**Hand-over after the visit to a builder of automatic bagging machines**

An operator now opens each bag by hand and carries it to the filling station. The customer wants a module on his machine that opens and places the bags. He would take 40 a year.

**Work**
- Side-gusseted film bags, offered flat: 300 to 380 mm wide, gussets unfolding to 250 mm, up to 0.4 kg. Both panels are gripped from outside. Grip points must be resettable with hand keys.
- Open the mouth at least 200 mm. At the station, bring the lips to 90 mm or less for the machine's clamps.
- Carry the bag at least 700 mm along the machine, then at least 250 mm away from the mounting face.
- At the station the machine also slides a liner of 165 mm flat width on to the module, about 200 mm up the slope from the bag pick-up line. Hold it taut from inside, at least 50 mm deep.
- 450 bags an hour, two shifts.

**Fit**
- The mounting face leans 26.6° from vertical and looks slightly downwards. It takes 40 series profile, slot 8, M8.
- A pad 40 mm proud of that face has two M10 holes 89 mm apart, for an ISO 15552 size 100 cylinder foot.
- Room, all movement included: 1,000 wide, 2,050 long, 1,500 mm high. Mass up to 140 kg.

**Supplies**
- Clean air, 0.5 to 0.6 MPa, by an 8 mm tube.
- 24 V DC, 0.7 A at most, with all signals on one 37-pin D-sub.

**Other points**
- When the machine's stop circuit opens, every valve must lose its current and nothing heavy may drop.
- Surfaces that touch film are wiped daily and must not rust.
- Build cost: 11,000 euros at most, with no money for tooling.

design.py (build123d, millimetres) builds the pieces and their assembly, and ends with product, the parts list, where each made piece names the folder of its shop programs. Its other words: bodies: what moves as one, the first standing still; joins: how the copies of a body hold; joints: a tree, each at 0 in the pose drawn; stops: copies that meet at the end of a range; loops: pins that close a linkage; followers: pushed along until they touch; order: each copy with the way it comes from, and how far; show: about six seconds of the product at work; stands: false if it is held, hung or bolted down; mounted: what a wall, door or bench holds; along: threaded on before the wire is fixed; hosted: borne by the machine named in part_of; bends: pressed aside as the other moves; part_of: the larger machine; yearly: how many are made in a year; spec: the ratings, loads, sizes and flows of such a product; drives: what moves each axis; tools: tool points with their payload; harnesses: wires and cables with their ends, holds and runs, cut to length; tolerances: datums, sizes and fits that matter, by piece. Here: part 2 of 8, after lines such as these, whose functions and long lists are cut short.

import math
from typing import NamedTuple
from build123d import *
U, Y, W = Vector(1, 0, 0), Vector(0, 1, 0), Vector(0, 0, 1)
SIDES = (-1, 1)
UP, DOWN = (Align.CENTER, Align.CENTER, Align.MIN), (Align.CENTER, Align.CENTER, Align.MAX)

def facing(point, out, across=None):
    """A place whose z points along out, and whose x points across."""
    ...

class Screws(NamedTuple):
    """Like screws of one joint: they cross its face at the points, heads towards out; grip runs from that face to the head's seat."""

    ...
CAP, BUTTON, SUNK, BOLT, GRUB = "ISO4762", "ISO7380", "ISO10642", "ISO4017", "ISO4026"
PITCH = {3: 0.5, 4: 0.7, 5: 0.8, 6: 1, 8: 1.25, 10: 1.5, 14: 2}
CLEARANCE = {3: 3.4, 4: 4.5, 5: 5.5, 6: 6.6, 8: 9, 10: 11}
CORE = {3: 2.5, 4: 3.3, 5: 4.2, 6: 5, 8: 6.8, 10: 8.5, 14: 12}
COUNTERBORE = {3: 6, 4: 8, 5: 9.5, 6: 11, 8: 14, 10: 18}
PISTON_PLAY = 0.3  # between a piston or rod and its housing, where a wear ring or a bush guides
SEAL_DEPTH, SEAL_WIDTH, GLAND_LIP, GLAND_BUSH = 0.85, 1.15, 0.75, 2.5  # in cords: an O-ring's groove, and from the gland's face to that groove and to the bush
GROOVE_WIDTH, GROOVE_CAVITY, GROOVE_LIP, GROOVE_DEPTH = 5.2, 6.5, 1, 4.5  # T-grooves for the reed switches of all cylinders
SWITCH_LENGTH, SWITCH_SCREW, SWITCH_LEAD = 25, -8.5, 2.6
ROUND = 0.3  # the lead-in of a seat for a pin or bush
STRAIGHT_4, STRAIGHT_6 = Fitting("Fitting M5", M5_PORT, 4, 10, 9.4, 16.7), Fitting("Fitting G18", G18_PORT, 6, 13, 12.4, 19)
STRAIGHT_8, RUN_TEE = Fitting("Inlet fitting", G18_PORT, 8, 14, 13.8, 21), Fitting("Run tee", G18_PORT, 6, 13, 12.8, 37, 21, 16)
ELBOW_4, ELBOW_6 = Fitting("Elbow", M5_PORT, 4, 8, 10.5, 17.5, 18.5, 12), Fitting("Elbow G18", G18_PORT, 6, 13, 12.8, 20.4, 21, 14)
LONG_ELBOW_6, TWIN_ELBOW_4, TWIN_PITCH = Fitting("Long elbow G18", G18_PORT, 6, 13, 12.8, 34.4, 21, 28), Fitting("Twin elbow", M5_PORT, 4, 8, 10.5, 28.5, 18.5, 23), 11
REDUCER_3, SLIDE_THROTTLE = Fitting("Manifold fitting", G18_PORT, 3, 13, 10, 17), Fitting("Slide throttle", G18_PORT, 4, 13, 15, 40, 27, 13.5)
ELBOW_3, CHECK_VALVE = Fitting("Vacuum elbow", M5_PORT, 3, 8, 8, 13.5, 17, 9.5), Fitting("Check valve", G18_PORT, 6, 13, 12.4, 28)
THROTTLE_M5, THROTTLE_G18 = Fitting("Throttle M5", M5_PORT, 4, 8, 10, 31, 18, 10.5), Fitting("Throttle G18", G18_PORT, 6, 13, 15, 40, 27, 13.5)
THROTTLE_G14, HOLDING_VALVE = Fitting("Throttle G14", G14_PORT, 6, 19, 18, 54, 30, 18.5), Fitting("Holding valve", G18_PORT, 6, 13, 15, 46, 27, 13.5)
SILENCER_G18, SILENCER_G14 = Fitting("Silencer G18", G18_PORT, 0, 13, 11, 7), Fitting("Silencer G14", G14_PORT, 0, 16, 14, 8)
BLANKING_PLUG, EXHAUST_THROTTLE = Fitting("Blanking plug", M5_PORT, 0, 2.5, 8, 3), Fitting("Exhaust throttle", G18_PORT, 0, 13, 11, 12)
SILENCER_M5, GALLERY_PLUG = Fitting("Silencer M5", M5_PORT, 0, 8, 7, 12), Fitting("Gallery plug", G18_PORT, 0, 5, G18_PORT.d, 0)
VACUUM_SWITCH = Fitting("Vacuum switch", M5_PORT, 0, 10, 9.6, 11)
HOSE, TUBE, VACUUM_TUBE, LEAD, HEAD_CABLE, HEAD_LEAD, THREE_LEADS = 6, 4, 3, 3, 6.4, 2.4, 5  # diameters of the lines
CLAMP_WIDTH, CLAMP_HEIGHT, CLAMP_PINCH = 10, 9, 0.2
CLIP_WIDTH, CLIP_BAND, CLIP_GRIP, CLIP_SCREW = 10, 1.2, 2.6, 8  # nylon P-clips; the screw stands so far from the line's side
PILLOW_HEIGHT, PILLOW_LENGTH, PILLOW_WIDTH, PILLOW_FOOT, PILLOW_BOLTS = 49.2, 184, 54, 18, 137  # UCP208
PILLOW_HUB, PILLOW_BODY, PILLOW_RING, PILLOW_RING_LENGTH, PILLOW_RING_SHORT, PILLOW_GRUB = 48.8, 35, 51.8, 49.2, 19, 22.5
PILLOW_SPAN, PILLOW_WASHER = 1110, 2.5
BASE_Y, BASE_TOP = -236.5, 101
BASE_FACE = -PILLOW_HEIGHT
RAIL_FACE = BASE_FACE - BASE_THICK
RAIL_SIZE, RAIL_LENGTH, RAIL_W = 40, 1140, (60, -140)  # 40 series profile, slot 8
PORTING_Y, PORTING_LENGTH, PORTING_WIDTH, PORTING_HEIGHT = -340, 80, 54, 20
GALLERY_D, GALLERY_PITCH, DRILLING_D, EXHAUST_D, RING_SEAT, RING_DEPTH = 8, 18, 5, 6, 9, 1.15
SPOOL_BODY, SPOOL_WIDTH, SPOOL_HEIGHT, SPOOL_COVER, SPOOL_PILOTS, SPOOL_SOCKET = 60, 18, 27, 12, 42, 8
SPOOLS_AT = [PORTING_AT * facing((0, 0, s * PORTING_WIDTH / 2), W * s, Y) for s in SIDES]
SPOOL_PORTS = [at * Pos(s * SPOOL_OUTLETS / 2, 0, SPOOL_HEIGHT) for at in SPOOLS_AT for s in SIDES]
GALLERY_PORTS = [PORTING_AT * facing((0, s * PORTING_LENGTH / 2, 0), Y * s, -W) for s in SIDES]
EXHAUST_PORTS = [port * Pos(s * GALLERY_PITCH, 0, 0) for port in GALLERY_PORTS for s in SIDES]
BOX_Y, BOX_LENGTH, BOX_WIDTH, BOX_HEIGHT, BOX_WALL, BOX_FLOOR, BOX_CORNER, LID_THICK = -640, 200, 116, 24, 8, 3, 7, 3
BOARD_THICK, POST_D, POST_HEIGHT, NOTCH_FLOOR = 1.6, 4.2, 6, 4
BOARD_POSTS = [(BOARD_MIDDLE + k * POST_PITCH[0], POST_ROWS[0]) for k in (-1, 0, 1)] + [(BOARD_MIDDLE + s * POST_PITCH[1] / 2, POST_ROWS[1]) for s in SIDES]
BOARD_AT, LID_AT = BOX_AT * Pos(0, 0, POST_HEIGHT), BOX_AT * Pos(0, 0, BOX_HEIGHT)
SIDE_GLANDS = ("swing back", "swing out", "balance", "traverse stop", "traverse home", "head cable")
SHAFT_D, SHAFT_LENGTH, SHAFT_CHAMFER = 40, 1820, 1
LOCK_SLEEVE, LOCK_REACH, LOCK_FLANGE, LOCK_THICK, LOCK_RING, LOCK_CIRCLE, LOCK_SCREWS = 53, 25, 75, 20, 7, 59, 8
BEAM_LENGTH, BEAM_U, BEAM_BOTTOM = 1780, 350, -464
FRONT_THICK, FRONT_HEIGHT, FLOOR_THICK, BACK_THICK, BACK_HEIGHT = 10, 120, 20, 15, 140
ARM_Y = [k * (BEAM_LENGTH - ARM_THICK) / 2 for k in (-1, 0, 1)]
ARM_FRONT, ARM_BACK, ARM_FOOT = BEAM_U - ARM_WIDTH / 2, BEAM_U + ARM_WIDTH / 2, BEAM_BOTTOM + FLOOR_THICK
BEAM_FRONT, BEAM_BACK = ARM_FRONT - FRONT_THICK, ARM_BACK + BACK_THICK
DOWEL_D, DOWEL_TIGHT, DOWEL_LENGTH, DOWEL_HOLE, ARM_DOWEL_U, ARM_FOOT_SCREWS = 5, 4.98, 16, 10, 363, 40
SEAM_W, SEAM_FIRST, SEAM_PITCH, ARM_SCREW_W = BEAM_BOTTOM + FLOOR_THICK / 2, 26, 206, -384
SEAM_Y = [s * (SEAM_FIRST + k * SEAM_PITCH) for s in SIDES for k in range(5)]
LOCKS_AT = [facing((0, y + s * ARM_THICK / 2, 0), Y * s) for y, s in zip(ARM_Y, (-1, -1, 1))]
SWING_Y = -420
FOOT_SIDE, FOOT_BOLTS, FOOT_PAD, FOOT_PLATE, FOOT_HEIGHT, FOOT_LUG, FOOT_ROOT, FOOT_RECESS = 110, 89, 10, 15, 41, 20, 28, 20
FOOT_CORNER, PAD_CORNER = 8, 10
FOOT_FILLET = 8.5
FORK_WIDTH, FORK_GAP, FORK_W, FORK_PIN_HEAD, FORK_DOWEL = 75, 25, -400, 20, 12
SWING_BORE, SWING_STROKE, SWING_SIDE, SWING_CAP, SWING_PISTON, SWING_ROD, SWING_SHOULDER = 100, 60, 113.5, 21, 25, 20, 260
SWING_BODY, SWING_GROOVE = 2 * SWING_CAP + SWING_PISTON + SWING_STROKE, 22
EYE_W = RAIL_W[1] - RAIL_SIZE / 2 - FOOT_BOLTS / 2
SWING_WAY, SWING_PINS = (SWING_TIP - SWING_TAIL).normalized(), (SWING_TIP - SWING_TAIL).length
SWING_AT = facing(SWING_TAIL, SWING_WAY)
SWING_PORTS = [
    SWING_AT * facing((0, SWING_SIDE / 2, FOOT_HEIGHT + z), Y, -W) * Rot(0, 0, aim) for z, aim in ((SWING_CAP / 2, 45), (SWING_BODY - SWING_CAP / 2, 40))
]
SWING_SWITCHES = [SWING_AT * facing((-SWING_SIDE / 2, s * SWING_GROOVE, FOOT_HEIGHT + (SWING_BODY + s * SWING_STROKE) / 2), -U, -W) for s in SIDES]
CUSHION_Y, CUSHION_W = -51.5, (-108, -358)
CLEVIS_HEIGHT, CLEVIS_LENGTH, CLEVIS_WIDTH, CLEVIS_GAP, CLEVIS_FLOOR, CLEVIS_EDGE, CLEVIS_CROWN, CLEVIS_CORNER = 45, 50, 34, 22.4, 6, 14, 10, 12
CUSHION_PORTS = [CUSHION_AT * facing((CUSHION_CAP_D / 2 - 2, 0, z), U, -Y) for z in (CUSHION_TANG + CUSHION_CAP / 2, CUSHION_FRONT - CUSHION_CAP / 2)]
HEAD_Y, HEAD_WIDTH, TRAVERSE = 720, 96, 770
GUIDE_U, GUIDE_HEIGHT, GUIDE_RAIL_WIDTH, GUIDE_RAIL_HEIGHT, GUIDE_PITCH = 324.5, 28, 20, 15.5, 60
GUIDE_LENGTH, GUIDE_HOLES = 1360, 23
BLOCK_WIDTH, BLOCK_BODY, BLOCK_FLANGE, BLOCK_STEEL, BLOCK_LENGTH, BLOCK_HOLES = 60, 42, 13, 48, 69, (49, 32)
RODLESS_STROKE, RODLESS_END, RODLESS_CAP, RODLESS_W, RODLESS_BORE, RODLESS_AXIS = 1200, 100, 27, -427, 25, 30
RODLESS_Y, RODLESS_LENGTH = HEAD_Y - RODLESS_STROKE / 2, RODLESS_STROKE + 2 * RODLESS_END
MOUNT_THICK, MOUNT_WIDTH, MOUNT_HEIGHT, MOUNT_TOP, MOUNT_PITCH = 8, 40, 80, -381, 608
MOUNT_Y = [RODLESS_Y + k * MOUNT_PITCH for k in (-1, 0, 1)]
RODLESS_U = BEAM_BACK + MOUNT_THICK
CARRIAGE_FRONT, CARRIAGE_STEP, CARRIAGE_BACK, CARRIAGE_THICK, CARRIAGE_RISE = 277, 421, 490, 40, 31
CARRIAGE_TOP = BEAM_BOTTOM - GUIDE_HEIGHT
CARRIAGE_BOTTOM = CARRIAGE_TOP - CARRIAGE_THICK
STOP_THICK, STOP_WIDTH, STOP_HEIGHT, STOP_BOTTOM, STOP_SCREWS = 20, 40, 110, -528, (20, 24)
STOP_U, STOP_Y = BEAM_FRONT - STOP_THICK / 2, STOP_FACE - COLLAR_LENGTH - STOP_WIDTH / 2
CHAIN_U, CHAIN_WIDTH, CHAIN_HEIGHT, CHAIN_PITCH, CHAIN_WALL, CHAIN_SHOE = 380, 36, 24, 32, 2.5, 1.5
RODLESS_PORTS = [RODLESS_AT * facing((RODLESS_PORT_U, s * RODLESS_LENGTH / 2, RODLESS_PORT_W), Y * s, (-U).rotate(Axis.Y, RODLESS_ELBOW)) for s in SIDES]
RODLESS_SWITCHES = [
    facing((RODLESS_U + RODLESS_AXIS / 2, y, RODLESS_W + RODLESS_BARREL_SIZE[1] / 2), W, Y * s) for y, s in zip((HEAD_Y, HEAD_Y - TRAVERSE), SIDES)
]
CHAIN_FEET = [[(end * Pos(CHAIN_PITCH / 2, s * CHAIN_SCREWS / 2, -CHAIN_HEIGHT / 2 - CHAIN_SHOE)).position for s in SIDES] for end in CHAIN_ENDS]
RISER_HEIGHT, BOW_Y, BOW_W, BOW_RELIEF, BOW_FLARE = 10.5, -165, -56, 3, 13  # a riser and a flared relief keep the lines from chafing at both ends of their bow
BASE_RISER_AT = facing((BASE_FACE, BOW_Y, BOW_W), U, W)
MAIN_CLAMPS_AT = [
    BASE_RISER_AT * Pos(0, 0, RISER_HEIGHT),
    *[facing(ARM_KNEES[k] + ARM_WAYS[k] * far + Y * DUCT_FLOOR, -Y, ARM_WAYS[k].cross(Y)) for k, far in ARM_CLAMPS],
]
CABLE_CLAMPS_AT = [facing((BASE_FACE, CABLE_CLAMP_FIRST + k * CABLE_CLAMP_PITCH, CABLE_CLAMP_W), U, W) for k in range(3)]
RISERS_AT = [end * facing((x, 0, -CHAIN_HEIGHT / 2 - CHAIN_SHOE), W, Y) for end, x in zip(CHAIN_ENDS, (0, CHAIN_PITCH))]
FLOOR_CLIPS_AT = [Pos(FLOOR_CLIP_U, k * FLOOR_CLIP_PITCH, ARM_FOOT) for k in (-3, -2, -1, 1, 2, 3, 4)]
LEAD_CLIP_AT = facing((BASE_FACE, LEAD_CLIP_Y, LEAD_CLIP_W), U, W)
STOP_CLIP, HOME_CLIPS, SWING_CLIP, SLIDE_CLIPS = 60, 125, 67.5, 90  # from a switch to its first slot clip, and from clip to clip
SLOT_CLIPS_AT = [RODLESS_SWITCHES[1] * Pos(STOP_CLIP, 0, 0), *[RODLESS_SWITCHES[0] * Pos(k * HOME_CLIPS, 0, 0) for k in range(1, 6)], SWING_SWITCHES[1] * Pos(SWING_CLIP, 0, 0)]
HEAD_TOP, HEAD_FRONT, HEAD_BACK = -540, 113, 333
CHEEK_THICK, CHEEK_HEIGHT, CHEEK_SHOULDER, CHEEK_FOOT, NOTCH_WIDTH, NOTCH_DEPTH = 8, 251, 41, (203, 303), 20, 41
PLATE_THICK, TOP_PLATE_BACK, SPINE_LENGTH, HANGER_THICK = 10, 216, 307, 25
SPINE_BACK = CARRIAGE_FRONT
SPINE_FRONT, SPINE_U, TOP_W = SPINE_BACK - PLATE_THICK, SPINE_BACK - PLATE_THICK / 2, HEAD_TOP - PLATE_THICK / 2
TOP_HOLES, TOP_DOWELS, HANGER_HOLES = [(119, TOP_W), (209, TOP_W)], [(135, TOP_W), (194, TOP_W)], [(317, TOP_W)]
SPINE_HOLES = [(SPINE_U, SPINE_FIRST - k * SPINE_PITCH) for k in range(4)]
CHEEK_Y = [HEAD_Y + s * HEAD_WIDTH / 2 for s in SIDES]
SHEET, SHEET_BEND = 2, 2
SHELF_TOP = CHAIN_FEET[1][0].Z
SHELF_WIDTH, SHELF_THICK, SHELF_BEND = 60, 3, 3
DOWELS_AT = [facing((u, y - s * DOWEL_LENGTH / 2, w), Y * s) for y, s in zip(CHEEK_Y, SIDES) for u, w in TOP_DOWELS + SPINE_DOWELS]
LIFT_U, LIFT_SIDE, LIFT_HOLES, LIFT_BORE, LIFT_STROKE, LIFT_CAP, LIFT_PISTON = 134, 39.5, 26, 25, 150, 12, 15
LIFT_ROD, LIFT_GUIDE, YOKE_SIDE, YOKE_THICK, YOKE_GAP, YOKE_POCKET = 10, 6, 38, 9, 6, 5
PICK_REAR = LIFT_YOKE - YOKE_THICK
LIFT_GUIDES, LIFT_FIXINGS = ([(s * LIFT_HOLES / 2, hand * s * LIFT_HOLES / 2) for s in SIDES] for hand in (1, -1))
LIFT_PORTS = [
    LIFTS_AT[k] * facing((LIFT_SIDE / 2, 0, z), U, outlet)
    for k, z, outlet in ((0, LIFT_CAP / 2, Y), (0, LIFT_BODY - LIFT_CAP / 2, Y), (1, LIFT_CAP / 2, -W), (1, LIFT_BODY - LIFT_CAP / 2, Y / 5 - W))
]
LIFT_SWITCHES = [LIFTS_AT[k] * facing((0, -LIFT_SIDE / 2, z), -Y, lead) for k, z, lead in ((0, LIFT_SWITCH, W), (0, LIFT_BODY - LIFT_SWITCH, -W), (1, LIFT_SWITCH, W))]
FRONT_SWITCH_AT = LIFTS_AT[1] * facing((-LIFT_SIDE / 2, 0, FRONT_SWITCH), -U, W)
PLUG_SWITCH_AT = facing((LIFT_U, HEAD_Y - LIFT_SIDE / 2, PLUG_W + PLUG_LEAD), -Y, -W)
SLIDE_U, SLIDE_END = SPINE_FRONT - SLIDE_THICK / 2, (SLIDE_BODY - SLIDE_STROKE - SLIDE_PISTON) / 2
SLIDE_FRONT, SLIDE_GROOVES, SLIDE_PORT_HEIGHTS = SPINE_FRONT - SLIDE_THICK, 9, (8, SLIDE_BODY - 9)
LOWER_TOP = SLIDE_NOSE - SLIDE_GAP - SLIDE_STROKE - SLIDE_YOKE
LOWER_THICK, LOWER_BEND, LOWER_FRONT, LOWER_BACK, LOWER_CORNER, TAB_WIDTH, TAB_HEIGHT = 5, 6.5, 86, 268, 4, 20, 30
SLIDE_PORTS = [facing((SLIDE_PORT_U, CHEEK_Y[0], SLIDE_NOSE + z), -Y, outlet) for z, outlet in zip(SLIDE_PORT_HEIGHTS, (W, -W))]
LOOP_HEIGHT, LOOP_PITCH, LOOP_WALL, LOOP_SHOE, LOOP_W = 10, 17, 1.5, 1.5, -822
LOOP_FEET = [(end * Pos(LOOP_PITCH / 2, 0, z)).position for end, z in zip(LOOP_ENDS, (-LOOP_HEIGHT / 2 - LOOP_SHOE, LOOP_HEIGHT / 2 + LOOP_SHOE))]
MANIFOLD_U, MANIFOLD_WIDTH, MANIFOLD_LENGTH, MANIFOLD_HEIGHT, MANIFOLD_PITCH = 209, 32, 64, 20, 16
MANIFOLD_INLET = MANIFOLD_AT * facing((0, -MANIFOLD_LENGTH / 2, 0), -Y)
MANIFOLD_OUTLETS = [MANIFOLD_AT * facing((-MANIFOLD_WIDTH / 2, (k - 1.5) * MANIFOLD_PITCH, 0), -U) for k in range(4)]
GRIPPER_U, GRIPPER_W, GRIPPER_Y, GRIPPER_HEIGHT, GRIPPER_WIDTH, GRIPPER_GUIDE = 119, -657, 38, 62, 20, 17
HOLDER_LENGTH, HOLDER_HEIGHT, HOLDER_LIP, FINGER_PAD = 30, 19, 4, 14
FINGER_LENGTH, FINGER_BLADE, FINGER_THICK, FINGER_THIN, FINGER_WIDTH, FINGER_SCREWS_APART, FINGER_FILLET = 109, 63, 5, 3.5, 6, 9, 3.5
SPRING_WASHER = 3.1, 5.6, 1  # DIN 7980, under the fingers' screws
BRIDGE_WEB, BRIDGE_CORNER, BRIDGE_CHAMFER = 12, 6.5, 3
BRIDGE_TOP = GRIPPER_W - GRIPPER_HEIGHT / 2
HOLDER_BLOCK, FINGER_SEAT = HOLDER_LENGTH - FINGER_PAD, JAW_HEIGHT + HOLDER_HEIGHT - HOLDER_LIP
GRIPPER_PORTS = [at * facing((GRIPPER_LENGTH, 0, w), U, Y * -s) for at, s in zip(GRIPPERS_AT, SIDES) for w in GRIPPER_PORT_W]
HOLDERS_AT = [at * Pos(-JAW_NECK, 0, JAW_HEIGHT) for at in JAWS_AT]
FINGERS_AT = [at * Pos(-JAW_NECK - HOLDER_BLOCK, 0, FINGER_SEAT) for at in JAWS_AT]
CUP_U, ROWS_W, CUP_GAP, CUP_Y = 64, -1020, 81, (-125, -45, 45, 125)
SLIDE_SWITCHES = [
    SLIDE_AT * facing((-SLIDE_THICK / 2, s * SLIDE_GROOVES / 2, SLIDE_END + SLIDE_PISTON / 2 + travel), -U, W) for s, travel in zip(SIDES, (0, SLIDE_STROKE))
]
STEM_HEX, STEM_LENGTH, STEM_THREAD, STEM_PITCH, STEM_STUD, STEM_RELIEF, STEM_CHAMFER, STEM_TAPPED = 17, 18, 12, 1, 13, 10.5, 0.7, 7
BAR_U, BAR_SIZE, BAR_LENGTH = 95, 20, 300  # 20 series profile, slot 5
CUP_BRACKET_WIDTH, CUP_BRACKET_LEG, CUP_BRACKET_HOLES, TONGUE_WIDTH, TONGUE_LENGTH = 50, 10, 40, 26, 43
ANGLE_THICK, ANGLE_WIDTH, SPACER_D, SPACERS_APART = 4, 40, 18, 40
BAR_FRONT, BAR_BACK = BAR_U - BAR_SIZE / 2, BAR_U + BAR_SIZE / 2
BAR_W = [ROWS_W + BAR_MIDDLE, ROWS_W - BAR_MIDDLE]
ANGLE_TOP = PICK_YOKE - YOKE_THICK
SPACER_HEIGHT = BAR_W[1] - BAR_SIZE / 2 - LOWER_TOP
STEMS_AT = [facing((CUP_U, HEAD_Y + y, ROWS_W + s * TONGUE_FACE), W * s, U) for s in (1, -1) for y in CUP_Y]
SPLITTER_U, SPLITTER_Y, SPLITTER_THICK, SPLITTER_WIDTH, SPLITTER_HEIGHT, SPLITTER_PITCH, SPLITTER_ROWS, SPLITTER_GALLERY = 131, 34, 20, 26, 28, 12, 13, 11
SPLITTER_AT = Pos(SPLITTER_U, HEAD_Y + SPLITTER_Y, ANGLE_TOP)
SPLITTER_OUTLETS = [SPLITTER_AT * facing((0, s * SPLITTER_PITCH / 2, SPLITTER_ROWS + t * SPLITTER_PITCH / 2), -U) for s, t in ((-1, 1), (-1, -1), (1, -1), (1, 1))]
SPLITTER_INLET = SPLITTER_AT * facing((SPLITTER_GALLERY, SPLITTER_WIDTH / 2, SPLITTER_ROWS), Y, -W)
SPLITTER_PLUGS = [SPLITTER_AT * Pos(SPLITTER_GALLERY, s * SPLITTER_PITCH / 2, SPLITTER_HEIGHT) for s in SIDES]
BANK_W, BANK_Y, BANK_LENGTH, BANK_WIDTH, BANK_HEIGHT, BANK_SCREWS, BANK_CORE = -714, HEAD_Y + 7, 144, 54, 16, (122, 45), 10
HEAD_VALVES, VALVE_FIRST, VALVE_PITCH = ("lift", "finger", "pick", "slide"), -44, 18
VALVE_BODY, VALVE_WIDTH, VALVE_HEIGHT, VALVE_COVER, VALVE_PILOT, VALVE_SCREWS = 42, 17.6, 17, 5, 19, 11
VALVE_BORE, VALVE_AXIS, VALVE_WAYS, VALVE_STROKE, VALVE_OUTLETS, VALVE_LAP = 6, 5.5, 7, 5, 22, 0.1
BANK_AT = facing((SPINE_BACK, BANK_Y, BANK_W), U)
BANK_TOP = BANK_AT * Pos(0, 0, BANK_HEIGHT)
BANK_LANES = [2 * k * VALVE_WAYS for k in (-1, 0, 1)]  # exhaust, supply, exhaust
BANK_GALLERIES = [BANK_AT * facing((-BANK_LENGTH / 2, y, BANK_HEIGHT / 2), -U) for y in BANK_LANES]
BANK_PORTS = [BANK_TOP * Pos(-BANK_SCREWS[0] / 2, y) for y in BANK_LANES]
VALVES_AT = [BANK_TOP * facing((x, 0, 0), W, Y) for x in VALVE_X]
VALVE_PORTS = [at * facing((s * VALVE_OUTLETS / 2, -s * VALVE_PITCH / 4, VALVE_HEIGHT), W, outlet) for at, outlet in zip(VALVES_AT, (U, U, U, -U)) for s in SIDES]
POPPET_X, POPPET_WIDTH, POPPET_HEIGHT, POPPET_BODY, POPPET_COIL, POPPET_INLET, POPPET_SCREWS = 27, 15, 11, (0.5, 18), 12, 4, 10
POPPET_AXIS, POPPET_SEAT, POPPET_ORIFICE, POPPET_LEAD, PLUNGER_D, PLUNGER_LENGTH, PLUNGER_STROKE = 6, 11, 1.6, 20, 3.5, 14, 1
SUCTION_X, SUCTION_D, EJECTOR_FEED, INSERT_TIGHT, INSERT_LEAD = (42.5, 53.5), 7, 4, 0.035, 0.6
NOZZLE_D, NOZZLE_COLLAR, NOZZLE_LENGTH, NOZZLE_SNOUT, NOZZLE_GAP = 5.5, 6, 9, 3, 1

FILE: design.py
DIFFUSER_D, DIFFUSER_COLLAR, DIFFUSER_LENGTH, DIFFUSER_WAIST, DIFFUSER_FUNNEL = 8, 5, 18, 4, 3
DIFFUSER_THROAT, DIFFUSER_STEPS = 1.4, ((3, 3), (2.4, 6), (1.8, 10))  # steps in place of a slender cone
DRILL_POINT = 140
POPPETS_AT = [BANK_TOP * facing((POPPET_X, 0, 0), W, Y * s) for s in (1, -1)]
PLUNGERS_AT = [at * facing((POPPET_SEAT, 0, POPPET_AXIS), U) for at in POPPETS_AT]
BANK_FEEDS = [at * Pos(x, 0) for at in VALVES_AT for x in BANK_LANES] + [at * Pos(x, 0) for at in POPPETS_AT for x in (POPPET_INLET, BANK_LANES[-1])]
EJECTORS_AT = [BANK_AT * facing((BANK_LENGTH / 2, y, BANK_HEIGHT / 2), U) for y in BANK_LANES[::-2]]
DIFFUSER_DEPTH, NOZZLE_DEPTH = BANK_CORE + DIFFUSER_COLLAR, BANK_CORE + DIFFUSER_LENGTH + NOZZLE_GAP + NOZZLE_LENGTH
SENSING_PORTS = [BANK_TOP * Pos(SUCTION_X[0], y) for y in BANK_LANES[::-2]]
VACUUM_PORTS = [BANK_TOP * facing((SUCTION_X[1], y, 0), W, outlet) for y, outlet in zip(BANK_LANES[::-2], (Y, U))]
LOOM_Y, LOOM_JOIN, LOOM_D, TIE_MOUNT = 34, 12, 5, (10, 12, 5)  # the valves' leads gather under their pilots, each so far above its valve
TIE_MOUNTS_AT = [BANK_AT * Pos(VALVE_FIRST - LOOM_JOIN + k * VALVE_PITCH, LOOM_Y) for k in (0, len(HEAD_VALVES))]

# ---- Head board above the manifold
HEAD_BOARD_Y, HEAD_BOARD_W, HEAD_BOARD_SIZE, HEAD_BOARD_POST, HEAD_BOARD_EDGE, HEAD_BOARD_CORNER = HEAD_Y + 3, -614, (52, 82), 6, 4, 2
SOCKET_FIRST, SOCKET_PITCH = -25, 14
HEAD_BOARD_AT = facing((SPINE_BACK + HEAD_BOARD_POST, HEAD_BOARD_Y, HEAD_BOARD_W), U)
HEAD_BOARD_POSTS = [(s * (HEAD_BOARD_SIZE[0] / 2 - HEAD_BOARD_EDGE), t * (HEAD_BOARD_SIZE[1] / 2 - HEAD_BOARD_EDGE)) for s in SIDES for t in SIDES]
HEAD_SOCKETS = {"head cable": (12, -13), "valves": (-14, 24), **{name: (-HEAD_BOARD_SIZE[0] / 2, SOCKET_FIRST + k * SOCKET_PITCH) for k, name in enumerate(("lift", "pick", "slide"))}}

# ---- The way of the head's lines: tubes along the far cheek, leads over the slide cylinder
CHEEK_LANES = {"lift up": (17, TUBE), "lift down": (11.5, TUBE), "shut": (6, TUBE), "open": (-6, TUBE), "pick up": (-11.5, TUBE), "pick down": (-17, TUBE)}
LIFT_LANES = {"lift up": (6, TUBE), "lift down": (-6, TUBE)}
BRIDGE_LANES = {"pick down": (14, TUBE), "pick up": (-6, TUBE), "pick": (-15, THREE_LEADS)}
CHEEK_CLAMP, LIFT_CLAMP, BRIDGE_CLAMP = 42, 20, 40
CHEEK_OUTSIDE = CHEEK_Y[1] + CHEEK_THICK
CHEEK_WINDOWS = (((202, 228), (-691, -647)), ((292, HEAD_BACK), (-773, -655)))
CHEEK_CLAMP_W, LIFT_CLAMP_U, LIFT_CLAMP_W, BRIDGE_CLAMP_W = -682, 182, -560, BRIDGE_TOP - 28
CHEEK_CLAMP_AT, LIFT_CLAMP_AT = facing((SPINE_BACK, CHEEK_OUTSIDE, CHEEK_CLAMP_W), Y, W), facing((LIFT_CLAMP_U, CHEEK_OUTSIDE, LIFT_CLAMP_W), Y)
BRIDGE_CLAMP_AT = facing((SLIDE_FRONT - BRIDGE_WEB, HEAD_Y, BRIDGE_CLAMP_W), -U, Y)
TUBE_CLIP_AT = facing((CHEEK_FOOT[0], CHEEK_OUTSIDE, HEAD_TOP - CHEEK_HEIGHT + CLIP_WIDTH / 2), Y)
SLOT_CLIPS_AT += [SLIDE_SWITCHES[0] * Pos(k * SLIDE_CLIPS, 0, 0) for k in (1, 3)]
LEAD_NOTCH_Y, LEAD_NOTCH_WIDTH, LEAD_NOTCH_DEPTH = -8, 38, 34

# ---- The net on each pin of the boards' sockets; Y is a coil, B a switch, and COMMON the coils' return through the stop relay
HEAD_COILS = ("Y_LIFT", "Y_FINGERS", "Y_PICK", "Y_SLIDE", "Y_UPPER_VACUUM", "Y_LOWER_VACUUM")
VACUUM_SWITCHES = ("B_UPPER_VACUUM", "B_LOWER_VACUUM")
HEAD_SWITCHES = {"lift": ("B_LIFT_DOWN", "B_LIFT_UP"), "pick": ("B_PICK_DOWN", "B_PICK_NEAR", "B_PICK_UP"), "slide": ("B_SLIDE_DOWN", "B_SLIDE_UP")}
SOCKETS = {
    **{name: ("+24V", "B_" + name.upper().replace(" ", "_")) for name in SIDE_GLANDS[:-1]},
    "swing valve": ("Y_SWING_OUT", "COMMON", "Y_SWING_BACK"),
    "traverse valve": ("Y_TRAVERSE_STOP", "COMMON", "Y_TRAVERSE_HOME"),
    "head cable": ("+24V", "GND", "COMMON", *HEAD_COILS, *VACUUM_SWITCHES, *sum(HEAD_SWITCHES.values(), ())),
    "valves": [*[net for coil in HEAD_COILS for net in (coil, "COMMON")], *[net for signal in VACUUM_SWITCHES for net in ("+24V", "GND", signal)]],
    **{name: [net for signal in signals for net in ("+24V", signal)] for name, signals in HEAD_SWITCHES.items()},
}

# ---- Screws
# All screws, nuts and set screws in metal are set with medium threadlocker, but for those of the keyless locks and the switches.
# SCREWS in a name is how far apart they stand, SCREW_U or SCREW_W a place, and SCREW_EDGE how far they stand from an edge.
BASE_SCREWS, PORTING_SCREWS, SPOOL_SCREWS, BOX_SCREWS, LID_SCREW_EDGE = 300, 20, (48, 13), (170, 86), 6
CLEVIS_SCREW_EDGE, FORK_SEAM_SCREWS, BACK_SCREW_W = 10, 25, (-349, -409)
MOUNT_SCREW_EDGE, RODLESS_SCREWS, DRIVE_SCREWS, DRIVE_SCREW_EDGE, SLIDER_SCREWS = 10, 36, 60, (15, 55), (58, 30)
HANGER_SCREWS, HANGER_SCREW_U, SPINE_SCREWS, SPINE_SCREW_EDGE, SHELF_SCREW_U, SHELF_SCREW_EDGE = (14, 52), (306, 323), 76, 9, (289, 317), 24
SLIDE_SCREWS, SLIDE_SCREW_W, BRIDGE_SCREWS, BRIDGE_SCREW_EDGE, GRIPPER_SCREW_EDGE = 32, (-595, -825), 28, 12, (30, 60)
SPLITTER_SCREWS, UPPER_BAR_SCREWS, YOKE_SCREWS, MANIFOLD_SCREW_U = 11, 24, (24, 34), 218
SCREWS = {
    "base": Screws(CAP, 8, 25, 13.5, U, [(RAIL_FACE, BASE_Y + (k - 1.5) * BASE_SCREWS, w) for k in range(4) for w in (RAIL_W[0] + RAIL_SIZE / 2, RAIL_W[0] - RAIL_SIZE / 2, RAIL_W[1] + RAIL_SIZE / 2)]),
    "pillow": Screws(BOLT, 14, 40, PILLOW_FOOT + PILLOW_WASHER, U, [(BASE_FACE, BASE_Y + s * PILLOW_SPAN / 2, t * PILLOW_BOLTS / 2) for s in SIDES for t in SIDES]),
    "bearing front": Screws(GRUB, 8, 8, 8, U, [(SHAFT_D / 2, BASE_Y + s * (PILLOW_SPAN / 2 + PILLOW_GRUB), 0) for s in SIDES]),
    "bearing top": Screws(GRUB, 8, 8, 8, W, [(0, BASE_Y - PILLOW_SPAN / 2 - PILLOW_GRUB, SHAFT_D / 2)]),
    "bearing bottom": Screws(GRUB, 8, 8, 8, -W, [(0, BASE_Y + PILLOW_SPAN / 2 + PILLOW_GRUB, -SHAFT_D / 2)]),
    "valve block": Screws(CAP, 4, 25, PORTING_HEIGHT - 4.2, U, [(BASE_FACE, PORTING_Y + s * PORTING_SCREWS / 2, s * GALLERY_PITCH / 2) for s in SIDES]),
    "swing valve": Screws(CAP, 3, 35, SPOOL_HEIGHT, -W, [(SPOOLS_AT[0] * Pos(Vector(SPOOL_SCREWS) * s / 2)).position for s in SIDES]),
    "traverse valve": Screws(CAP, 3, 35, SPOOL_HEIGHT, W, [(SPOOLS_AT[1] * Pos(Vector(SPOOL_SCREWS) * s / 2)).position for s in SIDES]),
    "box": Screws(BUTTON, 4, 10, BOX_FLOOR, U, [(BASE_FACE, BOX_Y + s * BOX_SCREWS[0] / 2, t * BOX_SCREWS[1] / 2) for s in SIDES for t in SIDES]),
    "board": Screws(BUTTON, 3, 6, BOARD_THICK, U, [(BOARD_AT * Pos(*post)).position for post in BOARD_POSTS]),
    "lid": Screws(BUTTON, 3, 8, LID_THICK, U, [(LID_AT * Pos(s * (BOX_LENGTH / 2 - LID_SCREW_EDGE), t * (BOX_WIDTH / 2 - LID_SCREW_EDGE))).position for s in SIDES for t in SIDES]),
    "base clamps": Screws(BUTTON, 4, 16, CLAMP_HEIGHT, U, [at.position for at in CABLE_CLAMPS_AT[:2]]),
    "bow clamp": Screws(CAP, 4, 25, RISER_HEIGHT + CLAMP_HEIGHT, U, [BASE_RISER_AT.position]),
    "stacked clamp": Screws(BUTTON, 4, 20, CLAMP_HEIGHT + CLIP_GRIP, U, [CABLE_CLAMPS_AT[2].position]),
    "lead clip": Screws(BUTTON, 4, 10, CLIP_GRIP, U, [(LEAD_CLIP_AT * Pos(CLIP_SCREW + LEAD / 2, 0)).position]),
    "arm clamps": Screws(BUTTON, 4, 16, CLAMP_HEIGHT, -Y, [at.position for at in MAIN_CLAMPS_AT[1:]]),
    "floor clips": Screws(BUTTON, 4, 10, CLIP_GRIP, W, [(at * Pos(CLIP_SCREW + HOSE / 2, 0)).position for at in FLOOR_CLIPS_AT]),
    "chain clamp": Screws(CAP, 4, 25, RISER_HEIGHT + CLAMP_HEIGHT, -W, [RISERS_AT[0].position]),
    "chain end clamp": Screws(CAP, 4, 25, SHELF_THICK, -W, [RISERS_AT[1].position]),
    "eye to rail": Screws(CAP, 8, 20, FOOT_PAD, U, [(RAIL_FACE, SWING_Y + s * FOOT_BOLTS / 2, EYE_W + FOOT_BOLTS / 2) for s in SIDES]),
    "swivel": Screws(CAP, 10, 25, FOOT_PAD, -SWING_WAY, [(SWING_AT * Pos(s * FOOT_BOLTS / 2, t * FOOT_BOLTS / 2, FOOT_HEIGHT)).position for s in SIDES for t in SIDES]),
    "swing cap": Screws(CAP, 8, 25, SWING_CAP - 9, SWING_WAY, [(SWING_AT * Pos(s * FOOT_BOLTS / 2, t * FOOT_BOLTS / 2, FOOT_HEIGHT + SWING_BODY - SWING_CAP)).position for s in SIDES for t in SIDES]),
    "fork top": Screws(CAP, 10, 25, FOOT_PAD, -U, [(BEAM_FRONT, SWING_Y + s * FOOT_BOLTS / 2, FORK_W + FOOT_BOLTS / 2) for s in SIDES]),
    "fork bottom": Screws(CAP, 10, 20, FOOT_PAD, -U, [(BEAM_FRONT, SWING_Y + s * FOOT_BOLTS / 2, FORK_W - FOOT_BOLTS / 2) for s in SIDES]),
    "base clevis": Screws(CAP, 6, 16, CLEVIS_FLOOR, U, [(BASE_FACE, CUSHION_Y, CUSHION_W[0] + CLEVIS_EDGE - x) for x in (CLEVIS_SCREW_EDGE, CLEVIS_LENGTH - CLEVIS_SCREW_EDGE)]),
    "beam clevis": Screws(CAP, 6, 16, CLEVIS_FLOOR, -U, [(BEAM_FRONT, CUSHION_Y, CUSHION_W[1] + CLEVIS_EDGE - x) for x in (CLEVIS_SCREW_EDGE, CLEVIS_LENGTH - CLEVIS_SCREW_EDGE)]),
    "floor to arms": Screws(CAP, 8, 30, 11.5, -W, [(ARM_DOWEL_U + s * ARM_FOOT_SCREWS / 2, y, ARM_FOOT) for y in ARM_Y for s in SIDES]),
    "front to arms": Screws(CAP, 6, 20, FRONT_THICK, -U, [(ARM_FRONT, y, ARM_SCREW_W) for y in ARM_Y]),
    "front to floor": Screws(CAP, 6, 20, FRONT_THICK, -U, [(ARM_FRONT, y, SEAM_W) for y in SEAM_Y if abs(y - SWING_Y) > FOOT_SIDE / 2]),
    "front at fork": Screws(SUNK, 6, 25, FRONT_THICK, -U, [(ARM_FRONT, SWING_Y + k * FORK_SEAM_SCREWS, SEAM_W) for k in (-1, 0, 1)]),
    "back to arms": Screws(CAP, 6, 20, 8.5, U, [(ARM_BACK, y, w) for y in ARM_Y for w in BACK_SCREW_W]),
    "back to floor": Screws(CAP, 6, 25, BACK_THICK, U, [(ARM_BACK, y, SEAM_W) for y in SEAM_Y]),
    "guide": Screws(CAP, 5, 16, 7, -W, [(GUIDE_U, RODLESS_Y + (k - GUIDE_HOLES // 2) * GUIDE_PITCH, BEAM_BOTTOM) for k in range(GUIDE_HOLES)]),
    "mounts": Screws(SUNK, 6, 25, MOUNT_THICK, U, [(BEAM_BACK, y, MOUNT_TOP - MOUNT_SCREW_EDGE) for y in MOUNT_Y]),
    "rodless": Screws(SUNK, 5, 16, MOUNT_THICK, -U, [(RODLESS_U, y, RODLESS_W + s * RODLESS_SCREWS / 2) for y in MOUNT_Y for s in SIDES]),
    "stop": Screws(CAP, 6, 20, 11, -U, [(BEAM_FRONT, STOP_Y + (0.5 - k) * STOP_SCREWS[0], SEAM_W + k * STOP_SCREWS[1]) for k in range(2)]),
    "chain": Screws(BUTTON, 4, 10, CHAIN_WALL + CHAIN_SHOE, -W, CHAIN_FEET[0]),
    "chain end": Screws(BUTTON, 4, 10, CHAIN_WALL + CHAIN_SHOE, W, CHAIN_FEET[1]),
    "block": Screws(CAP, 6, 40, 31, -W, [(GUIDE_U + s * BLOCK_HOLES[0] / 2, HEAD_Y + t * BLOCK_HOLES[1] / 2, CARRIAGE_TOP) for s in SIDES for t in SIDES]),
    "drive to carriage": Screws(CAP, 6, 25, 13, U, [(CARRIAGE_BACK, HEAD_Y + s * DRIVE_SCREWS / 2, CARRIAGE_BOTTOM + w) for s in SIDES for w in DRIVE_SCREW_EDGE]),
    "drive to slider": Screws(CAP, 5, 20, 12, U, [(CARRIAGE_BACK, HEAD_Y + s * SLIDER_SCREWS[0] / 2, RODLESS_W + t * SLIDER_SCREWS[1] / 2) for s in SIDES for t in SIDES]),
    "hanger": Screws(CAP, 6, 30, 18, -W, [(u, HEAD_Y + s * apart / 2, CARRIAGE_BOTTOM) for u, apart in zip(HANGER_SCREW_U, HANGER_SCREWS) for s in SIDES]),
    "spine": Screws(SUNK, 5, 20, PLATE_THICK, -U, [(SPINE_BACK, HEAD_Y + s * SPINE_SCREWS / 2, HEAD_TOP - SPINE_SCREW_EDGE) for s in SIDES]),
    "near cheek": Screws(CAP, 5, 16, CHEEK_THICK, -Y, [(u, CHEEK_Y[0], w) for u, w in TOP_HOLES + HANGER_HOLES + SPINE_HOLES]),
    "far cheek": Screws(CAP, 5, 16, CHEEK_THICK, Y, [(u, CHEEK_Y[1], w) for u, w in TOP_HOLES + HANGER_HOLES + SPINE_HOLES]),
    "shelf": Screws(CAP, 5, 10, SHELF_THICK, Y, [(u, CHEEK_Y[0], SHELF_TOP - SHELF_SCREW_EDGE) for u in SHELF_SCREW_U]),
    "slide": Screws(SUNK, 6, 20, PLATE_THICK, U, [(SPINE_FRONT, HEAD_Y + s * SLIDE_SCREWS / 2, w) for s in SIDES for w in SLIDE_SCREW_W]),
    "bridge": Screws(CAP, 6, 16, 5.5, -U, [(SLIDE_FRONT, HEAD_Y + s * BRIDGE_SCREWS / 2, BRIDGE_TOP - BRIDGE_SCREW_EDGE) for s in SIDES]),
    "grippers": Screws(CAP, 4, 30, 23, -W, [(GRIPPER_U + u, HEAD_Y + s * GRIPPER_Y, BRIDGE_TOP) for s in SIDES for u in GRIPPER_SCREW_EDGE]),
    "head manifold": Screws(CAP, 4, 25, BANK_HEIGHT, U, [(BANK_AT * Pos(s * BANK_SCREWS[0] / 2, t * BANK_SCREWS[1] / 2)).position for s in SIDES for t in SIDES]),
    "head valves": Screws(CAP, 3, 20, VALVE_HEIGHT - 2, U, [(at * Pos(s * VALVE_WAYS, s * VALVE_SCREWS / 2)).position for at in VALVES_AT for s in SIDES]),
    "ejector valves": Screws(CAP, 3, 16, POPPET_HEIGHT, U, [(at * Pos(VALVE_WAYS, s * POPPET_SCREWS / 2)).position for at in POPPETS_AT for s in SIDES]),
    "tie mounts": Screws(SUNK, 3, 8, 2, U, [at.position for at in TIE_MOUNTS_AT]),
    "head board": Screws(BUTTON, 3, 16, HEAD_BOARD_POST + BOARD_THICK, U, [(HEAD_BOARD_AT * Pos(*post, -HEAD_BOARD_POST)).position for post in HEAD_BOARD_POSTS]),
    "cheek clamps": Screws(BUTTON, 4, 16, CLAMP_HEIGHT, Y, [CHEEK_CLAMP_AT.position, LIFT_CLAMP_AT.position]),
    "tube clip": Screws(BUTTON, 4, 10, CLIP_GRIP, Y, [(TUBE_CLIP_AT * Pos(CLIP_SCREW + VACUUM_TUBE / 2, 0)).position]),
    "bridge clamp": Screws(BUTTON, 4, 16, CLAMP_HEIGHT, -U, [BRIDGE_CLAMP_AT.position]),
    "splitter": Screws(SUNK, 3, 10, ANGLE_THICK, -W, [(SPLITTER_AT * Pos((SPLITTER_THICK + s * SPLITTER_SCREWS) / 2, 0)).position for s in SIDES]),
    "loop": Screws(SUNK, 3, 8, LOOP_WALL + LOOP_SHOE, U, LOOP_FEET[:1]),
    "loop end": Screws(SUNK, 3, 8, LOOP_WALL + LOOP_SHOE, U, LOOP_FEET[1:]),
    "lift": Screws(SUNK, 5, 12, PLATE_THICK - YOKE_POCKET, -W, [(LIFT_U + u, HEAD_Y + y, HEAD_TOP) for u, y in LIFT_FIXINGS]),
    "pick": Screws(SUNK, 5, 16, YOKE_THICK, W, [(LIFT_U + u, HEAD_Y + y, PICK_REAR) for u, y in LIFT_FIXINGS]),
    "angle": Screws(SUNK, 4, 12, ANGLE_THICK, -W, [(LIFT_U + s * LIFT_HOLES / 2, HEAD_Y, ANGLE_TOP) for s in SIDES]),
    "upper bar": Screws(SUNK, 4, 10, ANGLE_THICK, U, [(BAR_BACK, HEAD_Y + s * UPPER_BAR_SCREWS / 2, BAR_W[0]) for s in SIDES]),
    "upper cups": Screws(BUTTON, 4, 8, SHEET, -U, [(BAR_FRONT, HEAD_Y + y + s * CUP_BRACKET_HOLES / 2, BAR_W[0]) for y in CUP_Y for s in SIDES]),
    "lower plate": Screws(SUNK, 5, 16, LOWER_THICK, -W, [(SLIDE_U + s * YOKE_SCREWS[0] / 2, HEAD_Y + t * YOKE_SCREWS[1] / 2, LOWER_TOP) for s in SIDES for t in SIDES]),
    "manifold": Screws(SUNK, 4, 12, LOWER_THICK, W, [(MANIFOLD_SCREW_U, HEAD_Y + s * MANIFOLD_PITCH, LOWER_TOP - LOWER_THICK) for s in SIDES]),
    "lower bar": Screws(SUNK, 4, 16, LOWER_THICK + SPACER_HEIGHT, -W, [(BAR_U, HEAD_Y + s * SPACERS_APART / 2, BAR_W[1] - BAR_SIZE / 2) for s in SIDES]),
    "lower cups": Screws(BUTTON, 4, 8, SHEET, -U, [(BAR_FRONT, HEAD_Y + y + s * CUP_BRACKET_HOLES / 2, BAR_W[1]) for y in CUP_Y for s in SIDES]),
}
for k, (lock_at, outward) in enumerate(zip(LOCKS_AT, (-Y, -Y, Y)), 1):
    SCREWS[f"lock {k}"] = Screws(CAP, 6, 16, LOCK_RING, outward, [(lock_at * Rot(0, 0, 360 * n / LOCK_SCREWS) * Pos(LOCK_CIRCLE / 2, 0, LOCK_THICK - LOCK_RING)).position for n in range(LOCK_SCREWS)])
for cylinder, outward, switches in (
    ("swing", SWING_WAY.cross(Y), SWING_SWITCHES), ("rodless", W, RODLESS_SWITCHES), ("slide", -U, SLIDE_SWITCHES), ("lift", -Y, [*LIFT_SWITCHES, PLUG_SWITCH_AT]), ("pick", -U, [FRONT_SWITCH_AT])
):
    SCREWS[f"{cylinder} switches"] = Screws(GRUB, 3, 5, 5, outward, [(at * Pos(SWITCH_SCREW, 0, -GROOVE_DEPTH)).position for at in switches])
for k, (holder_at, finger_at, outward) in enumerate(zip(HOLDERS_AT, FINGERS_AT, (W, W, -W, -W)), 1):
    SCREWS[f"holder {k}"] = Screws(CAP, 3, 20, 14, outward, [(holder_at * Pos(-HOLDER_BLOCK / 2, s * FINGER_SCREWS_APART / 2, 0)).position for s in SIDES])
    SCREWS[f"finger {k}"] = Screws(CAP, 3, 10, FINGER_THICK + SPRING_WASHER[2], -outward, [(finger_at * Pos(-FINGER_PAD / 2, s * FINGER_SCREWS_APART / 2, 0)).position for s in SIDES])
HOST_SCREWS = Screws(CAP, 10, 25, FOOT_PAD, U, [(RAIL_FACE, SWING_Y + s * FOOT_BOLTS / 2, EYE_W - FOOT_BOLTS / 2) for s in SIDES])

# ---- What is screwed into each air port
AIR = {
    "inlet": (STRAIGHT_8, GALLERY_PORTS[:1]),
    "branch": (RUN_TEE, GALLERY_PORTS[1:]),
    "swing exhausts": (SILENCER_G18, EXHAUST_PORTS[1::2]),
    "traverse exhausts": (EXHAUST_THROTTLE, EXHAUST_PORTS[::2]),
    "swing valve": (STRAIGHT_6, SPOOL_PORTS[:2]),
    "valve to stop": (LONG_ELBOW_6, SPOOL_PORTS[2:3]),
    "valve to home": (ELBOW_6, SPOOL_PORTS[3:]),
    "swing rear": (HOLDING_VALVE, SWING_PORTS[:1]),
    "swing front": (THROTTLE_G18, SWING_PORTS[1:]),
    "balance": (THROTTLE_G14, CUSHION_PORTS[:1]),
    "breather": (SILENCER_G14, CUSHION_PORTS[1:]),
    "rodless": (ELBOW_6, RODLESS_PORTS),
    "head inlet": (CHECK_VALVE, BANK_PORTS[1:2]),
    "head exhausts": (SILENCER_M5, BANK_PORTS[::2]),
    "head galleries": (GALLERY_PLUG, BANK_GALLERIES),
    "head valves": (ELBOW_4, VALVE_PORTS),
    "ejectors": (SILENCER_G18, EJECTORS_AT),
    "vacuum switches": (VACUUM_SWITCH, SENSING_PORTS),
    "vacuum": (ELBOW_3, VACUUM_PORTS),
    "lift": (THROTTLE_M5, LIFT_PORTS[:2]),
    "pick": (THROTTLE_M5, LIFT_PORTS[2:]),
    "slide": (SLIDE_THROTTLE, SLIDE_PORTS),
    "near gripper": (TWIN_ELBOW_4, GRIPPER_PORTS[:2]),
    "far gripper": (ELBOW_4, GRIPPER_PORTS[2:]),
    "splitter inlet": (ELBOW_3, [SPLITTER_INLET]),
    "splitter": (STRAIGHT_4, SPLITTER_OUTLETS),
    "splitter plugs": (BLANKING_PLUG, SPLITTER_PLUGS),
    "manifold inlet": (REDUCER_3, [MANIFOLD_INLET]),
    "manifold": (STRAIGHT_4, MANIFOLD_OUTLETS),
    "upper cups": (ELBOW_4, [at * Pos(0, 0, STEM_STUD) for at in STEMS_AT[:4]]),
    "lower cups": (ELBOW_4, [at * Pos(0, 0, STEM_STUD) for at in STEMS_AT[4:]]),
}


# ======== Features that several pieces share


def seats(group, rise=0):
    """The places of a joint's screws, so far out from its face."""
    return [facing(Vector(point) + group.out * rise, group.out) for point in group.points]


def within(part, at, places):
    """Those places that fall on a part which stands at this place, in the part's own coordinates."""
    box = part.bounding_box()
    local = [at.inverse() * place for place in places]
    return [p for p in local if all(low - 0.1 <= v <= high + 0.1 for low, v, high in zip(box.min, p.position, box.max))]


def screw_holes(part, at, *joints, sink=0):
    """Clearance holes, with a countersink, or with a counterbore in a piece that is sink thick."""
    for joint in joints:
        group = SCREWS[joint] if isinstance(joint, str) else joint
        with Locations(*within(part, at, seats(group, group.grip))):
            Cylinder(CLEARANCE[group.d] / 2, group.grip, align=DOWN, mode=Mode.SUBTRACT)
            if group.standard == SUNK:
                Cone(0, 1.12 * group.d, 1.12 * group.d, align=DOWN, mode=Mode.SUBTRACT)
            elif sink > group.grip:
                Cylinder(COUNTERBORE[group.d] / 2, sink - group.grip, align=UP, mode=Mode.SUBTRACT)


def thread_depth(group):
    return math.ceil(group.length - group.grip + 2 * PITCH[group.d])


def tapped_holes(part, at, *joints, through=0):
    """Tapped holes: blind, with the core drilled three pitches on, or through a wall that is so thick."""
    for group in (SCREWS[joint] for joint in joints):
        with Locations(*within(part, at, seats(group))):
            Cylinder(group.d / 2, through or thread_depth(group), align=DOWN, mode=Mode.SUBTRACT)
            if not through:
                Cylinder(CORE[group.d] / 2, math.ceil(thread_depth(group) + 3 * PITCH[group.d]), align=DOWN, mode=Mode.SUBTRACT)


def dowel_seats(dowels):
    """Where dowels cross the face of their joint."""
    return [dowel * Pos(0, 0, DOWEL_LENGTH / 2) for dowel in dowels]


def dowel_holes(part, at, dowels=DOWELS_AT):
    with Locations(*within(part, at, dowel_seats(dowels))):
        Hole(DOWEL_D / 2, DOWEL_HOLE)  # H7; P7 in the piece that keeps the dowel


def air_ports(at, places, port, passage):
    """Tapped ports, each with a passage that reaches so far from its seat."""
    with Locations(*[at.inverse() * place for place in places]):
        Cylinder(port.d / 2, port.depth + 2, align=DOWN, mode=Mode.SUBTRACT)
        Cylinder(round(port.d - port.pitch, 1) / 2, passage, align=DOWN, mode=Mode.SUBTRACT)


def lead_in(piece, d, size=ROUND):
    """Chamfers the mouths of the bores of this diameter."""
    chamfer([edge for edge in piece.edges().filter_by(GeomType.CIRCLE) if abs(edge.radius - d / 2) < 0.01], size)


def block(xs, ys, zs, mode=Mode.ADD):
    """A box between limits; a single number is a size about the middle."""
    limits = [v if isinstance(v, tuple) else (-v / 2, v / 2) for v in (xs, ys, zs)]
    with Locations(tuple((a + b) / 2 for a, b in limits)):
        Box(*(abs(b - a) for a, b in limits), mode=mode)


def disc(d, z0, z1, mode=Mode.ADD):
    with Locations((0, 0, (z0 + z1) / 2)):
        Cylinder(d / 2, abs(z1 - z0), mode=mode)


def drilled(d, depth):
    """A hole up the z axis, with its drill's point."""
    disc(d, 0, depth, Mode.SUBTRACT)
    with Locations((0, 0, depth)):
        Cone(d / 2, 0, d / 2 / math.tan(math.radians(DRILL_POINT / 2)), align=UP, mode=Mode.SUBTRACT)


def hexagon(flats, z0, z1, mode=Mode.ADD):
    with BuildSketch(Plane.XY.offset(z0)) as outline:
        RegularPolygon(flats / 2, 6, major_radius=False)
    extrude(outline.sketch, amount=z1 - z0, mode=mode)


def seam(width, depth, corner, z):
    """The line between a cylinder's cap and its barrel."""
    with BuildSketch(Plane.XY.offset(z)) as ring:
        Rectangle(width + 1, depth + 1)
        RectangleRounded(width - 1, depth - 1, corner, mode=Mode.SUBTRACT)
    extrude(ring.sketch, amount=0.25, both=True, mode=Mode.SUBTRACT)


def piston_heads(packing, at, lanes=(-1, 0, 1), count=1):
    """The first pistons of this packing, with the grooves of their rings, on a piece that stands at this place."""
    with Locations(*[at.inverse() * place for place in packing.pistons_at[:count]]):
        Cylinder((packing.bore - PISTON_PLAY) / 2, packing.piston)
    with BuildSketch(*[Plane(at.inverse() * place) for k in lanes for place in packing.lanes(k)[:count]]) as grooves:
        Circle(packing.bore / 2)
        Circle(packing.bore / 2 - SEAL_DEPTH * packing.cord, mode=Mode.SUBTRACT)
    extrude(grooves.sketch, amount=SEAL_WIDTH * packing.cord, mode=Mode.SUBTRACT)


def rod_gland(packing, at):
    """The boss through which the rod leaves, with the groove of its seal and the seat of its bush."""
    cord, (outside, length) = packing.cord, packing.bush
    end = GLAND_BUSH * cord + length
    with Locations(at.inverse() * packing.glands_at[0]):
        disc(outside + 2 * cord, 0, end)
        disc(packing.rod + PISTON_PLAY, 0, end, Mode.SUBTRACT)
        disc(packing.rod + 2 * SEAL_DEPTH * cord, GLAND_LIP * cord, (GLAND_LIP + SEAL_WIDTH) * cord, Mode.SUBTRACT)
        disc(outside, end - length, end, Mode.SUBTRACT)


def lug_outline(radius, height, root, root_height):
    """A round-ended lug in the XZ plane, its flanks running down to +-root."""
    drop = height - root_height
    angle = math.atan2(-drop, root) + math.acos(radius / math.hypot(root, drop))
    x, z = radius * math.cos(angle), height + radius * math.sin(angle)
    with BuildSketch(Plane.XZ) as lug:
        with BuildLine():
            Polyline((-x, z), (-root, root_height), (root, root_height), (x, z))
            ThreePointArc((x, z), (0, height + radius), (-x, z))
        make_face()
    return lug.sketch


def foot_blank(lug_width, gap, bore):
    """The square plate with its four bolt pads, and the lug with its H7 bore, of an ISO 15552 mounting."""
    with BuildPart() as foot:
        with BuildSketch(Plane.XZ) as lug:
            Rectangle(FOOT_BOLTS, FOOT_PLATE, align=(Align.CENTER, Align.MIN))
            add(Plane.XZ.to_local_coords(lug_outline(FOOT_LUG, FOOT_HEIGHT, FOOT_ROOT, FOOT_PLATE)))
            fillet([lug.vertices().sort_by_distance((s * FOOT_ROOT, FOOT_PLATE, 0))[0] for s in SIDES], FOOT_FILLET)
            with Locations((0, FOOT_HEIGHT)):
                Circle(bore / 2, mode=Mode.SUBTRACT)
        extrude(amount=lug_width / 2, both=True)
        lead_in(foot, bore)
        with BuildSketch():
            RectangleRounded(FOOT_SIDE, FOOT_SIDE, FOOT_CORNER)
        extrude(amount=FOOT_PLATE)
        with BuildSketch(Plane.XY.offset(FOOT_PAD)):
            with GridLocations(FOOT_SIDE, FOOT_SIDE, 2, 2):
                RectangleRounded(2 * FOOT_RECESS, 2 * FOOT_RECESS, PAD_CORNER)
        extrude(amount=FOOT_PLATE, mode=Mode.SUBTRACT)
        if gap:
            block(FOOT_SIDE, gap, (FOOT_PLATE, 2 * FOOT_HEIGHT), Mode.SUBTRACT)
    return foot.part


def t_slot(size, opening, lip, depth, cavity, web):
    """Corners of the slot in the +x face of a square profile cell."""
    face, slant = size / 2, web / math.sqrt(2)
    half = [(face, opening / 2), (face - lip, opening / 2), (face - lip, cavity / 2), (cavity / 2 + slant, cavity / 2), (face - depth, face - depth - slant)]
    return half + [(x, -y) for x, y in reversed(half)]


def slot_lips(section):
    """The sharp corners at which a profile's slots open into its four faces."""
    corners = [corner for axis in (Axis.X, Axis.Y) for end in (0, -1) for corner in section.vertices().group_by(axis)[end]]
    rounded = section.edges().filter_by(GeomType.CIRCLE).vertices()
    return [corner for corner in corners if corner not in rounded]


def switch_groove():
    """A T-groove in a face that looks along x."""
    half = [(1, GROOVE_WIDTH / 2), (-GROOVE_LIP, GROOVE_WIDTH / 2), (-GROOVE_LIP, GROOVE_CAVITY / 2), (-GROOVE_DEPTH, GROOVE_CAVITY / 2)]
    return half + [(x, -y) for x, y in reversed(half)]


def bent_section(plane, along, up, thick, radius):
    """An L of sheet with its outer corner at the plane's origin, and legs of these signed lengths."""
    sx, sy = math.copysign(thick, along), math.copysign(thick, up)
    with BuildSketch(plane) as section:
        Polygon((0, 0), (along, 0), (along, sy), (sx, sy), (sx, up), (0, up), align=None)
        fillet(section.vertices().sort_by_distance((sx, sy, 0))[0], radius)
        fillet(section.vertices().sort_by_distance((0, 0, 0))[0], radius + thick)
    return section.sketch
